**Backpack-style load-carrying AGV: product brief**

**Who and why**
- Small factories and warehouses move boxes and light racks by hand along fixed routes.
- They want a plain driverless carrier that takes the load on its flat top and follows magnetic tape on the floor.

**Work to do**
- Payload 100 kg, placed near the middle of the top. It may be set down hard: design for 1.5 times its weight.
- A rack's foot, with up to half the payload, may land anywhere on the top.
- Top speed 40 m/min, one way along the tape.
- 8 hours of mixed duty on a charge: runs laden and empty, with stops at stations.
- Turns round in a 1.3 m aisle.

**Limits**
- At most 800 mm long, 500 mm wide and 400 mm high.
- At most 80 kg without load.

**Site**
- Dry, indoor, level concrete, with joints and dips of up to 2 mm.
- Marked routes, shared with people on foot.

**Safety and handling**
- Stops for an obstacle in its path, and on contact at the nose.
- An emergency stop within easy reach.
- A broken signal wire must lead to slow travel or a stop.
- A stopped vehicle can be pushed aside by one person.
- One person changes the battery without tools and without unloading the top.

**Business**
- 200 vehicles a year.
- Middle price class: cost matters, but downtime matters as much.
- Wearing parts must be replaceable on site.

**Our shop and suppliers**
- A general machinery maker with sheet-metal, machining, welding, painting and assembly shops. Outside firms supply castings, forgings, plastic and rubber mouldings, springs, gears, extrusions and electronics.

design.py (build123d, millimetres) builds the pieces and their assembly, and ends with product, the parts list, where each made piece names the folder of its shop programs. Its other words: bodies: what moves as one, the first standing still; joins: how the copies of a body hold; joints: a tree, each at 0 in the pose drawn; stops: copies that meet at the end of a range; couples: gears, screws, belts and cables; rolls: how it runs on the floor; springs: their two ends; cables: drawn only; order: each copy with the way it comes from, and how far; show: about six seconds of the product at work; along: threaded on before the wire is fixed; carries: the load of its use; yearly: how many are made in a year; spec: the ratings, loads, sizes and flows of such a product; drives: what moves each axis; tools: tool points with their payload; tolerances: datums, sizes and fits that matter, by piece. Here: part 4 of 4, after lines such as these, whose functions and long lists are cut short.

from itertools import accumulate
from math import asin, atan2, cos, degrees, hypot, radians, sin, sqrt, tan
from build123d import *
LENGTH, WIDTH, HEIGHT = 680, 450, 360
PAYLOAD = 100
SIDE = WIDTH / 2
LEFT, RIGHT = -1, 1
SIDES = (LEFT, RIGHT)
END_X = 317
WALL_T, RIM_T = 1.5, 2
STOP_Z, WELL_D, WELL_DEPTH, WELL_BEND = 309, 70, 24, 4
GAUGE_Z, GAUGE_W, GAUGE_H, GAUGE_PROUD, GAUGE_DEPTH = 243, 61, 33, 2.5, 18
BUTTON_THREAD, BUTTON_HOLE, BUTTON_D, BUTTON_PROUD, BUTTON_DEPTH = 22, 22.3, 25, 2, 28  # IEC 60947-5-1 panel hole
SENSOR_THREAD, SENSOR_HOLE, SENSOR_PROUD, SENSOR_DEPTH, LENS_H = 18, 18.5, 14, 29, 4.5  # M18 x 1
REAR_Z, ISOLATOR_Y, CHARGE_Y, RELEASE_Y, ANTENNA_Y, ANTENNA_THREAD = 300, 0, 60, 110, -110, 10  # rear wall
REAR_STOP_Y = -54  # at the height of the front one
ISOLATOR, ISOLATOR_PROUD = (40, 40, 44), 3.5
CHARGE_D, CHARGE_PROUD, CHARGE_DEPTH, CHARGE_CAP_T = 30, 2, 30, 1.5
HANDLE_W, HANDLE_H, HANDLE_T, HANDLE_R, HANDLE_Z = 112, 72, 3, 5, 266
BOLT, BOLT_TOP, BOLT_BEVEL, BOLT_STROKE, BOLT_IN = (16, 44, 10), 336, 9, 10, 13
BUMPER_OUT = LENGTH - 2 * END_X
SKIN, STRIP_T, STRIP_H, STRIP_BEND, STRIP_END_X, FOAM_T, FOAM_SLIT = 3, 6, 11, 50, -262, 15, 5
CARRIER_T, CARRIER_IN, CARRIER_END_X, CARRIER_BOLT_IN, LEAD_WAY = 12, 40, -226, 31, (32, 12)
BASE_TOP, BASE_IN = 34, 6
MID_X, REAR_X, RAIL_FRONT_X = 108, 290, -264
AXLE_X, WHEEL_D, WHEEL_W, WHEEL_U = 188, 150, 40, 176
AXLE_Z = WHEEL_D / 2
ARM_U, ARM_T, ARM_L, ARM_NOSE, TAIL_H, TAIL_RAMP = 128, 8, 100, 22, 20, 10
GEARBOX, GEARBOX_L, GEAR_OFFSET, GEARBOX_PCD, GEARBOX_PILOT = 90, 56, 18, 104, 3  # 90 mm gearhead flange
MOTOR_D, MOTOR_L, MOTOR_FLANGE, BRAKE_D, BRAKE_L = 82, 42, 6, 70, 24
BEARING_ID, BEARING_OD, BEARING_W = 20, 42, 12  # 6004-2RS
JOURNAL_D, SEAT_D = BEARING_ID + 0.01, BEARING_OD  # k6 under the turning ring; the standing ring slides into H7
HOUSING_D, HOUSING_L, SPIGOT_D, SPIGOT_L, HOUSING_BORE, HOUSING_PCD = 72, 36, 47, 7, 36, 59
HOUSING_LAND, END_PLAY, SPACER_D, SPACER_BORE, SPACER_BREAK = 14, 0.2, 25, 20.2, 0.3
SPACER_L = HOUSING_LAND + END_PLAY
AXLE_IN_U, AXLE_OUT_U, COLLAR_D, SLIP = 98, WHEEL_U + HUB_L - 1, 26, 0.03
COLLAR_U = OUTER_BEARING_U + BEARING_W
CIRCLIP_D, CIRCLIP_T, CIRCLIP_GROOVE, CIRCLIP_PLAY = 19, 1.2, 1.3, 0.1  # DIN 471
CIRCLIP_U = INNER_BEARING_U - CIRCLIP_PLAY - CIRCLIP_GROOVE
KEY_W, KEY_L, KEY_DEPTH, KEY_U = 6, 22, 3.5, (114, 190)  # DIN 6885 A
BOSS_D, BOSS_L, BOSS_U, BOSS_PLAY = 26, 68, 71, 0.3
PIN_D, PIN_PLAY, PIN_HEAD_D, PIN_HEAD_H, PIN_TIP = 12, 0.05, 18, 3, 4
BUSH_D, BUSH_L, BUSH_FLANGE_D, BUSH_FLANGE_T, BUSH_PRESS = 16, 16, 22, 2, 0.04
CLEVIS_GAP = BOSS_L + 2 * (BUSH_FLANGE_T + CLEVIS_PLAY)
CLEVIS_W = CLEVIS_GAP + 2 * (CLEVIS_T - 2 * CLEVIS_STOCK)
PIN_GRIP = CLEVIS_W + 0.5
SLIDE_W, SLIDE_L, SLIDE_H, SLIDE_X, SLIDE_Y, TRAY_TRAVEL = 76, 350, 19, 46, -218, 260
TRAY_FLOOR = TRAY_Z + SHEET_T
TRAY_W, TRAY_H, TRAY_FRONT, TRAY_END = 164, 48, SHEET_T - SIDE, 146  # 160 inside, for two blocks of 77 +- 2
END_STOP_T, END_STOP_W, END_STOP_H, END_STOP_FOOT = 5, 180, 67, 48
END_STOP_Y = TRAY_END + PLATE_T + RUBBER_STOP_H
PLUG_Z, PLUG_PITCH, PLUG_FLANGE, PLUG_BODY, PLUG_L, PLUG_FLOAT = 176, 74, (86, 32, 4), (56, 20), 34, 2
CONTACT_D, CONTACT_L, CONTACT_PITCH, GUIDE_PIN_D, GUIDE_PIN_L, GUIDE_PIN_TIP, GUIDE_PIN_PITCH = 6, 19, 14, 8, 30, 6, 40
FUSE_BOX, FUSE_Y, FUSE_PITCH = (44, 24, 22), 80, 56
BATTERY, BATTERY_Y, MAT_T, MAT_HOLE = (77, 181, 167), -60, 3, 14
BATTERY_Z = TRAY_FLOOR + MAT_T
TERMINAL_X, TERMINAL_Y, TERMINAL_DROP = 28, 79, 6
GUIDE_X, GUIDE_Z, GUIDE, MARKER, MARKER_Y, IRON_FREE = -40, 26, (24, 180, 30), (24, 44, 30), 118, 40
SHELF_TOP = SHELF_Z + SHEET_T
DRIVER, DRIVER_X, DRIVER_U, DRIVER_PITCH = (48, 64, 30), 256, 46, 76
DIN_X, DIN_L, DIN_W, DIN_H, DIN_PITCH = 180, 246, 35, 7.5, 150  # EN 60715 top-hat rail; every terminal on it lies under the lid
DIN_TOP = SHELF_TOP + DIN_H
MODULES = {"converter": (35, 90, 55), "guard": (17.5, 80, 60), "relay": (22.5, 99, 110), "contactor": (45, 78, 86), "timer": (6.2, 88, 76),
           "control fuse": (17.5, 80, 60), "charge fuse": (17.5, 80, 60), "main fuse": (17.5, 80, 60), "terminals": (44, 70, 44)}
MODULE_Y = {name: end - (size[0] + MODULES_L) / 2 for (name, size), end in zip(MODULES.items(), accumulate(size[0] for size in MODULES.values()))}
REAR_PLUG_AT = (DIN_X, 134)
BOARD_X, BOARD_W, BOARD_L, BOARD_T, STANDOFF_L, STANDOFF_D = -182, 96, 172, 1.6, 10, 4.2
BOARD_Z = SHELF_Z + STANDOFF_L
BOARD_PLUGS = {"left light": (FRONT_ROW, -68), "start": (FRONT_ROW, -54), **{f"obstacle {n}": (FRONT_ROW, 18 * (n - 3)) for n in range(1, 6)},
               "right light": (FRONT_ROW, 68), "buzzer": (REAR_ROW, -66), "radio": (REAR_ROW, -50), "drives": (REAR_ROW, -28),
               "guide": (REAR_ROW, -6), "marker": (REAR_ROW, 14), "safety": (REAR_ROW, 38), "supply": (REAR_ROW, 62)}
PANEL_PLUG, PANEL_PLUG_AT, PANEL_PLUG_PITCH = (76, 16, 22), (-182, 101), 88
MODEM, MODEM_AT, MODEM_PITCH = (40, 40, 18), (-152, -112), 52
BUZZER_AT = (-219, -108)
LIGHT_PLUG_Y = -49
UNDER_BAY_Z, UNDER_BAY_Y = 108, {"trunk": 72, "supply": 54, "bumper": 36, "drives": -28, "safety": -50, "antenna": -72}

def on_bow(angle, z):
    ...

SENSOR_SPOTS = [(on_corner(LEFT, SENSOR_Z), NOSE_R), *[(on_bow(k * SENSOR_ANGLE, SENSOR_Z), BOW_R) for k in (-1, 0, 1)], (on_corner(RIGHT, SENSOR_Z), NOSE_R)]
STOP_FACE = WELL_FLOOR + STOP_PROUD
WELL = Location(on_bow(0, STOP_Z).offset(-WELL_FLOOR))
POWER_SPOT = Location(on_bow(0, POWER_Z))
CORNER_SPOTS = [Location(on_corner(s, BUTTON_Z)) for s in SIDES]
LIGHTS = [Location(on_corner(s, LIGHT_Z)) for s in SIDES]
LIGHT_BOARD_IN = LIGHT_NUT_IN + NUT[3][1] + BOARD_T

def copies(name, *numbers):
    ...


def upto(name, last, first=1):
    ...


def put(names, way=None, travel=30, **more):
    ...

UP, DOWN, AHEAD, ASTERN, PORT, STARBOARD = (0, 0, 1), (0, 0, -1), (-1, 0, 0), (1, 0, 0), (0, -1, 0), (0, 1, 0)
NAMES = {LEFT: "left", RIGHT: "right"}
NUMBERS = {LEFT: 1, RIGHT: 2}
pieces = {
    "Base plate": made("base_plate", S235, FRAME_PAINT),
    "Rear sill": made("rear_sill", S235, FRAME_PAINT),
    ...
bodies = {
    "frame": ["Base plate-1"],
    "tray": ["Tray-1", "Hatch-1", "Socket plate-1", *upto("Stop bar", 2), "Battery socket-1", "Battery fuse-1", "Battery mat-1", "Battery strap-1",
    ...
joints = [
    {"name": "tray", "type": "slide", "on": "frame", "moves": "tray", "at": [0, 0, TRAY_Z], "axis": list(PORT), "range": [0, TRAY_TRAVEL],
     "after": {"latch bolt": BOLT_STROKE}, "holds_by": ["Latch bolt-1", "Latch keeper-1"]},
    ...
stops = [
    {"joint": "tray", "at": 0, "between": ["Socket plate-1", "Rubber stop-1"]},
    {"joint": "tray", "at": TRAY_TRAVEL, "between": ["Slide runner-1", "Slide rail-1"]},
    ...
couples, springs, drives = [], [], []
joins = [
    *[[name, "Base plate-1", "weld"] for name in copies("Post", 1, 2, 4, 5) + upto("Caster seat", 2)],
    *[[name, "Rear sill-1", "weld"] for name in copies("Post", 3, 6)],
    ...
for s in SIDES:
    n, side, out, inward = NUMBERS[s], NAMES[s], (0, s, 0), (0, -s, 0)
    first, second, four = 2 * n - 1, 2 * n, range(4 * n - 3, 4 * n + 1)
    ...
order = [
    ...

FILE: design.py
    {"group": "tray", "steps": [
        put("Tray-1"), put(upto("Clinch nut M4", 2), DOWN), put(upto("Stop bar", 2), UP, 60), put("Socket plate-1", STARBOARD), put("Hatch-1", PORT),
        put("Battery socket-1", PORT), put(copies("Screw M4", 3, 4), PORT), put("Battery fuse-1", UP, 60), put(copies("Screw M4", 5, 6), UP)]},
    put("@tray", PORT, WIDTH), put(upto("Tray screw, thread lock", 6), UP),
    put(["Latch dish-1", "Latch bail-1", "Latch bolt-1"], PORT, 90, turn={"at": [0, -SIDE, HANDLE_Z + HANDLE_H / 2], "axis": list(AHEAD), "angle": 90}),
    put(upto("Handle screw", 8, 5), PORT), put(upto("Handle nut", 8, 5), path=[[0, 100, 0], [0, 0, 150]]),
    # In service the drawn tray comes off at the slides' release levers, batteries and all, and a charged one goes on.
    put("Battery mat-1", UP, 220), put("Battery-1", UP, 220), put("Battery-2", UP, 220), put("Battery strap-1", in_place="threaded"),
    {"group": "lid", "steps": [put("Lid-1"), put(["Handle dish-1", "Handle bail-1"], UP), put(upto("Handle screw", 4), UP), put(upto("Handle nut", 4), DOWN)]},
    put("@lid", UP), put(upto("Lid screw, thread lock", 6), UP),
]


def lead(d, colour, *corners, on="frame", start_on=None):
    """A cable along straight runs from corner to corner, with bends of 3.2 diameters' radius."""
    line = [Vector(p) for p in corners]
    ways = [(b - a).normalized() for a, b in zip(line, line[1:])]
    through = [(line[0], ways[0])]
    for corner, before, after in zip(line[1:], ways, ways[1:]):
        back = 3.2 * d * tan(radians(before.get_angle(after)) / 2)
        through += [(corner - before * back, before), (corner + after * back, after)]
    through.append((line[-1], ways[-1]))
    points = [[on, [round(v, 2) for v in p], [round(v, 4) for v in w]] for p, w in through]
    if start_on:  # the first bend hangs free, and takes up the movement
        points = [[start_on, *points[0][1:]], *points[3:]]
    return {"d": d, "finish": f"{colour} rubber", "through": points}


def down_to(end, z):
    return (end[0], end[1], z), end


def arch(d, colour, start, end, z):
    return lead(d, colour, start, (start[0], start[1], z), *down_to(end, z))


def behind(spot, depth, run, z):
    """From the back of a unit in the shell: straight in, then up or down to z."""
    turn = Plane(spot).offset(-depth - run).origin
    return Plane(spot).offset(-depth).origin, turn, (turn.X, turn.Y, z)


def under_bay(name, start, z, rise_z):
    """From the control plate down through its notch, back under the battery bay and up in front of the power plate; tied to both of the bay's walls."""
    y = UNDER_BAY_Y[name]
    return start, (start[0], start[1], z), (-MID_X, y, z), (-MID_X, y, UNDER_BAY_Z), (MID_X, y, UNDER_BAY_Z), (MID_X, y, rise_z)


def board_plug(name):
    x, y = BOARD_PLUGS[name]
    return BOARD_X + x, y, BOARD_Z + BOARD_T


def pin_of(connector, k):
    return connector[0] - 32 + 9 * k, connector[1], SHELF_TOP + PANEL_PLUG[2]


def panel_pin(k):
    return pin_of(PANEL_PLUG_AT, k)


def rear_pin(k):
    return pin_of(REAR_PLUG_AT, k)


def terminal(name, end, dy=0, dx=0):
    """A terminal on the front (-1) or rear (1) shoulder of a rail module."""
    _, depth, height = MODULES[name]
    return DIN_X + end * (0.36 * depth + dx), MODULE_Y[name] + dy, DIN_TOP + height - 14


def on_driver(side, dx, u):
    return DRIVER_X + dx, side * u, SHELF_TOP + DRIVER[2]


def from_arm(d, side, radius, u, z, end):
    """From a motor or brake, astern and up through the power plate's rear notch."""
    return lead(d, "black", (AXLE_X + radius, side * u, MOTOR_Z), (RISER_X, side * u, MOTOR_Z), (RISER_X, side * u, z), *down_to(end, z), start_on=f"{NAMES[side]} arm")


def from_rear_wall(d, colour, x, y, k):
    return lead(d, colour, (x, y, REAR_Z), (x - 30, y, REAR_Z), *down_to(rear_pin(k), REAR_Z))


POLE_X, POLE_Z = BATTERY[0] / 2 + TERMINAL_X, BATTERY_Z + BATTERY[2] - 1.5 * TERMINAL_DROP
POLE_REAR, POLE_FRONT = BATTERY_Y + TERMINAL_Y + 6, BATTERY_Y - TERMINAL_Y - 6
PLUG_TOP, FUSE_TOP, ISOLATOR_X = PLUG_Z + PLUG_BODY[1] / 2, TRAY_FLOOR + FUSE_BOX[2], END_X - WALL_T - ISOLATOR[2]
SOCKET_TAIL, PLUG_TAIL, LINK_Y, RISER_X = TRAY_END - 17, END_STOP_Y + END_STOP_T + 19, POLE_FRONT - 40, 299
MOTOR_Z, FLOOR_SENSOR_TOP, MODEM_TOP = AXLE_Z + GEAR_OFFSET, GUIDE_Z + GUIDE[2], SHELF_TOP + MODEM[2]
STRIP_BACK, STRIP_LEAD_Z = SKIN + STRIP_T - BUMPER_OUT - END_X, BASE_TOP + CARRIER_T / 2

# Rails
#   Battery, 24 V, 22 Ah: two blocks in series > 30 A fuse on the tray > drawer connector > 16 A main fuse > isolator; minus to the terminal block. 4 mm2.
#   Drive, 24 V, 10 A, 15 A at peak: isolator > contactor > both drivers, which limit their own inrush. 2.5 mm2.
#   Control, 24 V, 1.25 A: isolator > 4 A fuse > battery guard > power switch > DC converter > safety relay and controller board. 0.5 mm2.
#     At 22 V the guard drops this rail, and with it the contactor, so nothing drains a flat battery.
#   Logic, 5 V, 1 A: the board's regulator > microcontroller, RS-485, radio modem.
#   Charging, 28.8 V, 4 A: socket > 6 A charge fuse > battery side of the main fuse, also with the isolator off. 1.5 mm2.
#   Brake release, 24 V, 0.42 A: isolator > 4 A fuse > third contacts of both stop buttons > release switch > release timer > both brake coils. 0.5 mm2.
# Stop circuit
#   The relay watches the bumper strip and a two-channel loop through both stop buttons and the two contacts of the board's watchdog relay. The charging socket's
#   break contact, the release switch's NC contact and the drawer connector's pilot pins lie in that loop; the pilots part 8 before the poles do.
#   It is reset by the right corner button, through the contactor's mirror contact.
#   Its three safety contacts open the contactor's coil, both drivers' safe-torque-off inputs, and the plus of both brakes.
# Obstacles
#   From 320 ahead the cones of the three bow sensors cover the whole width, and reach down to a foot. The drivers hold the creep speed of 0.2 m/s, which the
#   bumper can stop, unless they get 24 V on FAST, and brake at peak torque unless they get 24 V on ENABLE. An open or earthed core means slow, or stop.
#   First channel, no program: the board's gate gives FAST only while all three bow sensors report 700 clear. Slowing down from 0.667 m/s takes 320.
#   Second channel: the microcontroller reads each sensor's distance. It holds FAST off for 1 m after an echo, and takes ENABLE away 300 before an obstacle
#   at full speed, 150 at creep. It mutes that stop at a load station's marker, in reverse and while turning away, all at creep; the corner sensors count
#   only in a turn to their side. A turn on the spot is held to 20 deg/s, at which the bumper's corner moves at the creep speed.
#   It reads ENABLE and FAST back, compares each sensor's two outputs, and cuts the sensors' supply at each start to see them fall.
#   On a mismatch, on wheels that don't slow down, or if it stops pulsing, its watchdog relay drops and trips the safety relay.
# Loads and inputs
#   Motors (5 A, 7.5 A at peak) and their Hall encoders: each plugged into its driver, by the 7 mm motor cable.
#   Brakes (0.2 A each), plugged into the terminal block: control rail > relay contact > the timer's resting contact > coil > its driver's brake output.
#     Pressing the release switch opens the stop loop, so the brakes close and the vehicle stands. After 2 s the timer lays the coils on the release rail,
#     with their minus through the switch, for as long as it is held. Letting go, a stop button or the isolator closes them at once. It works with the guard off
#     or the bumper pressed, so that a flat vehicle can be pushed aside, or pulled off what it has met, and it draws nothing at rest.
#   Rear stop button: plugged into the terminal block.
#   Front stop button, reset button, battery gauge and power switch: panel connector > trunk > terminal block.
#   Bumper strip, and the board's watchdog contacts with the relay's signal contact: each by its own lead to the relay. Pilot pins: to the terminal block.
#   Isolator, charging socket and release switch: rear connector. Like every plug of the shell, it is reached from above with the lid off.
#   Obstacle sensors, marker sensor, start button (left corner), the relay's signal contact: inputs of the board.
#   Drivers and guide sensor: the board's RS-485. ENABLE, FAST and the obstacle sensors' supply: its high-side outputs.
#   Light boards, start lamp and buzzer: its low-side outputs. There is no fan.
#   The board's plugs are alike only where their pins are: supply VH 2; lights and buzzer XH 2, marker XH 3, guide XH 4, obstacle sensors XH 5, safety XH 6;
#     radio PH 4, start PH 5, drives PH 6.
# A cable of several cores is one line, without its lugs and plug halves; only the ties on the bay are drawn
cables = [
    lead(5, "black", (-POLE_X, POLE_FRONT, POLE_Z), (-POLE_X, LINK_Y, POLE_Z), (POLE_X, LINK_Y, POLE_Z), (POLE_X, POLE_FRONT, POLE_Z), on="tray"),
    lead(5, "red", (POLE_X, POLE_REAR, POLE_Z), (POLE_X, FUSE_Y - 12, POLE_Z), *down_to((0, FUSE_Y - 12, FUSE_TOP), POLE_Z), on="tray"),
    lead(5, "red", (0, FUSE_Y + 12, FUSE_TOP), (0, FUSE_Y + 12, 215), *down_to((CONTACT_PITCH / 2, SOCKET_TAIL, PLUG_TOP), 215), on="tray"),
    lead(5, "black", (-POLE_X, POLE_REAR, POLE_Z), (-POLE_X, FUSE_Y, POLE_Z), *down_to((-CONTACT_PITCH / 2, SOCKET_TAIL, PLUG_TOP), POLE_Z), on="tray"),
    *[lead(d, colour, (k * CONTACT_PITCH / 2, PLUG_TAIL, PLUG_TOP), (k * CONTACT_PITCH / 2, PLUG_TAIL, z), (90, 135, z), *down_to(end, z)) for d, colour, k, z, end in (
        (5, "red", 1, 250, terminal("main fuse", -1, 0, 6)), (5, "black", -1, 260, terminal("terminals", -1, 14, 7)), (3, "yellow", -2, 270, terminal("terminals", -1, 4, 7)))],

    arch(5, "red", terminal("main fuse", 1, -4, -8), rear_pin(3), 250),
    arch(5, "red", rear_pin(2), terminal("contactor", 1, 6, -6), 280),
    arch(3, "red", terminal("main fuse", -1, 0, -6), terminal("charge fuse", -1, 0, 6), 236),
    arch(3, "red", terminal("charge fuse", 1), rear_pin(1), 262),
    arch(6, "grey", terminal("terminals", -1, 2, -6), rear_pin(0), 236),
    arch(3, "red", terminal("contactor", 1, 16, -8), terminal("control fuse", 1, 4, 2), 262),
    arch(3, "red", terminal("control fuse", -1), terminal("guard", -1), 296),
    arch(4, "grey", terminal("guard", -1, 0, -7), terminal("terminals", -1, -17, -4), 304),
    arch(4, "grey", terminal("terminals", -1, -8, -4), terminal("converter", -1, 12, -6), 312),
    arch(3, "red", terminal("control fuse", -1, 0, -7), terminal("terminals", -1, -10, 7), 244),  # the release rail
    arch(4, "orange", terminal("timer", 1), terminal("terminals", 1, 16, -4), 294),
    arch(3, "blue", terminal("converter", 1), terminal("relay", 1, -6), 284),
    arch(5, "grey", terminal("terminals", 1, -18, -4), terminal("relay", 1, 5, -8), 292),
    arch(4, "blue", terminal("relay", -1, 5, -6), terminal("contactor", -1, 0, -6), 286),
    arch(4, "red", terminal("contactor", 1, -12, 6), on_driver(LEFT, -16, 22), 262),
    arch(4, "red", terminal("contactor", 1, 16, 6), on_driver(RIGHT, -16, 22), 262),
    arch(4, "yellow", terminal("relay", 1, -5, 9), on_driver(LEFT, 8, 66), 286),
    arch(4, "yellow", terminal("relay", 1, 5, 9), on_driver(RIGHT, -16, 34), 286),
    arch(5, "black", terminal("terminals", 1, -17, 5), on_driver(LEFT, -16, 34), 272),  # minus and brake output
    arch(5, "black", terminal("terminals", 1, 0, 5), on_driver(RIGHT, -16, 66), 240),
    arch(4, "violet", on_driver(LEFT, -6, 24), on_driver(RIGHT, -6, 24), 212),
    *[from_arm(7, s, MOTOR_D / 2, 48, 226, on_driver(s, -8, 48)) for s in SIDES],
    from_arm(4, LEFT, BRAKE_D / 2, 18, 252, terminal("terminals", 1, -8, 5)),
    from_arm(4, RIGHT, BRAKE_D / 2, 18, 246, terminal("terminals", 1, 16, 5)),

    from_rear_wall(5, "red", ISOLATOR_X, ISOLATOR_Y + 8, 5),
    from_rear_wall(5, "red", ISOLATOR_X, ISOLATOR_Y - 8, 4),
    from_rear_wall(6, "black", END_X - CHARGE_DEPTH, CHARGE_Y, 6),
    from_rear_wall(6, "grey", END_X - BUTTON_DEPTH, RELEASE_Y, 7),
    lead(4, "yellow", (END_X - BUTTON_DEPTH + 2, REAR_STOP_Y, STOP_Z), (END_X - BUTTON_DEPTH - 28, REAR_STOP_Y, STOP_Z), *down_to(terminal("terminals", 1, -9, -7), STOP_Z)),

    lead(8, "grey", *under_bay("trunk", panel_pin(6), 240, 282), *down_to((DIN_X - 11, MODULE_Y["terminals"] + 12, DIN_TOP + MODULES["terminals"][2]), 282)),
    lead(5, "blue", *under_bay("supply", board_plug("supply"), 212, 252), (124, 30, 252), (124, -84, 252), *down_to(terminal("converter", -1, -10, 4), 252)),
    lead(5, "violet", *under_bay("drives", board_plug("drives"), 212, 320), *down_to(on_driver(LEFT, -6, 72), 320)),
    lead(5, "yellow", *under_bay("safety", board_plug("safety"), 222, 310), *down_to(terminal("relay", -1, -6, 2), 310)),
    lead(3, "black", *under_bay("antenna", (-142, -104, MODEM_TOP), 204, REAR_Z), (240, ANTENNA_Y, REAR_Z), (END_X - 14, ANTENNA_Y, REAR_Z)),
    lead(3, "yellow", (STRIP_BACK, 0, STRIP_LEAD_Z), (LEAD_WAY[0] - 5 - END_X, 0, STRIP_LEAD_Z), (LEAD_WAY[0] - 5 - END_X, 0, 68), (-160, UNDER_BAY_Y["bumper"], 68),
         (-MID_X, UNDER_BAY_Y["bumper"], UNDER_BAY_Z), (MID_X, UNDER_BAY_Y["bumper"], UNDER_BAY_Z), (MID_X, UNDER_BAY_Y["bumper"], 292), *down_to(terminal("relay", -1, 0, 8), 292)),
    arch(3, "grey", (-160, -104, MODEM_TOP), board_plug("radio"), 210),
    arch(3, "grey", (BUZZER_AT[0] + 9, BUZZER_AT[1], SHELF_TOP + 10), board_plug("buzzer"), 202),
    *[lead(4, "grey", (GUIDE_X, y, FLOOR_SENSOR_TOP), (GUIDE_X, y, 88), (-MID_X, BOARD_PLUGS[name][1], 88), (-MID_X, BOARD_PLUGS[name][1], 210), *down_to(board_plug(name), 210))
      for name, y in (("guide", BOARD_PLUGS["guide"][1]), ("marker", MARKER_Y))],

    *[lead(4, "grey", *behind(Location(SENSOR_SPOTS[n - 1][0]), SENSOR_DEPTH, 30, 217), *down_to(board_plug(f"obstacle {n}"), 217)) for n in (2, 3, 4)],
    *[lead(4, "grey", *behind(Location(SENSOR_SPOTS[n - 1][0]), SENSOR_DEPTH, 15, 228), (-240, s * 58, 228), *down_to(board_plug(f"obstacle {n}"), 228)) for s, n in zip(SIDES, (1, 5))],
    *[lead(3, "blue", *behind(spot * Pos(0, LIGHT_PLUG_Y), LIGHT_BOARD_IN, 24, 208), *down_to(board_plug(f"{NAMES[s]} light"), 208)) for s, spot in zip(SIDES, LIGHTS)],
    lead(4, "grey", *behind(CORNER_SPOTS[0], BUTTON_DEPTH, 15, 252), *down_to(board_plug("start"), 252)),
    lead(4, "grey", *behind(CORNER_SPOTS[1], BUTTON_DEPTH, 15, 270), *down_to(panel_pin(3), 270)),
    lead(4, "yellow", *behind(WELL, BUTTON_DEPTH - 2, 16, 278), *down_to(panel_pin(0), 278)),
    lead(3, "grey", *behind(Location(on_bow(0, GAUGE_Z)), GAUGE_DEPTH, 16, 264), *down_to(panel_pin(1), 264)),
    lead(4, "grey", *behind(POWER_SPOT, BUTTON_DEPTH, 15, 236), *down_to(panel_pin(2), 236)),
]

product = {
    "name": "Backpack-style load carrying AGV, 100 kg, magnetic tape guided",
    "yearly": 200,
    "pieces": pieces,
    "bodies": bodies,
    "joins": joins,
    "joints": joints,
    "stops": stops,
    "couples": couples,
    "springs": springs,
    "drives": drives,
    "rolls": {"along": list(AHEAD), "wheels": [[f"{NAMES[s]} {joint}", f"{piece}-{NUMBERS[s]}"] for s in SIDES for joint, piece in (("wheel", "Tyre"), ("caster", "Caster wheel"))]},
    "tools": [{"on": "Lid-1", "at": [0, 0, HEIGHT], "payload_kg": PAYLOAD}],
    "carries": [{"on": ["Lid-1"], "newtons": round(9.81 * PAYLOAD)}],
    "tolerances": {  # shafts are drawn at the middle of their bands: js6 is k6 on the bearing's size, js7 is f7 in an H7 bore, and the keyways' band is N9's
        "Bearing housing": {"general": "ISO 2768-mK", "features": [
            *[{"at": [SEAT_D / 2, 0, z], "size": "H7", "ra": 1.6} for z in (0, HOUSING_L - BEARING_W / 2)],
            *[{"at": [(SEAT_D + HOUSING_BORE) / 4, 0, HOUSING_L - BEARING_W - land], "place": 0.04} for land in (0, HOUSING_LAND)],
            {"at": [(SPIGOT_D - SLIP) / 2, 0, -SPIGOT_L / 2], "size": "js7"}]},
        "Bearing spacer": {"general": "ISO 2768-mK", "datums": [[(SPACER_D + SPACER_BORE) / 4, 0, 0]], "features": [{"at": [(SPACER_D + SPACER_BORE) / 4, 0, SPACER_L], "place": 0.03}]},
        "Axle": {"general": "ISO 2768-mK", "features": [
            {"at": [0, JOURNAL_D / 2, COLLAR_U - BEARING_W / 2], "size": "js6", "ra": 0.8},
            {"at": [0, (JOURNAL_D + COLLAR_D) / 4, COLLAR_U], "place": 0.04}, {"at": [0, (CIRCLIP_D + BEARING_ID) / 4, CIRCLIP_U], "place": 0.04},
            *[{"at": [0, (BEARING_ID - SLIP) / 2, u], "size": "js7", "ra": 1.6} for u in KEY_U],
            *[{"at": [(BEARING_ID - KEY_DEPTH) / 2 - 0.5, k * KEY_W / 2, u], "place": 0.015} for u in KEY_U for k in (-1, 1)]]},
        "Arm plate": {"general": "ISO 2768-mK", "features": [{"at": [SPIGOT_D / 2, 0, ARM_T / 2], "size": "H7"}]},
        "Pivot boss": {"general": "ISO 2768-fK", "features": [{"at": [BUSH_D / 2, 0, BOSS_L / 2], "size": "H7"}]},
        "Pivot pin": {"general": "ISO 2768-mK", "features": [{"at": [(PIN_D - PIN_PLAY) / 2, 0, PIN_GRIP / 2], "size": "js8", "ra": 0.8}]},
        "Clevis": {"general": "ISO 2768-mK", "features": [feature for s in SIDES for feature in (
            {"at": [PIN_D / 2, s * (CLEVIS_W + CLEVIS_GAP) / 4, 0], "size": "H8"}, *[{"at": [PIN_D, s * w / 2, 0], "place": 0.1} for w in (CLEVIS_GAP, CLEVIS_W)])]},
    },
    "cables": cables,
    "order": order,
    "show": [
        {"light": True, "seconds": 0.3},
        {"move": {"roll": 500}, "seconds": 1.4},
        {"move": {"left wheel": -120, "right wheel": 120, "left swivel": 105, "right swivel": 75}, "seconds": 0.8},
        {"move": {"roll": 1000, "left swivel": 0, "right swivel": 0}, "seconds": 1.4},
        {"move": {"hatch bail": 80, "latch bolt": BOLT_STROKE}, "seconds": 0.3},
        {"move": {"tray": TRAY_TRAVEL}, "seconds": 0.9},
        {"move": {"tray": 0}, "seconds": 0.9},
        {"move": {"hatch bail": 0, "latch bolt": 0}, "seconds": 0.3},
    ],
    "spec": {"size": [LENGTH + round(STOP_FACE), WIDTH, HEIGHT], "grams": 60000, "volts": 24, "watts": 60, "run_hours": 8,
             "loads": [{"on": "Lid-1", "newtons": round(1.5 * 9.81 * PAYLOAD), "way": list(DOWN)}]},  # the payload, set down hard
}
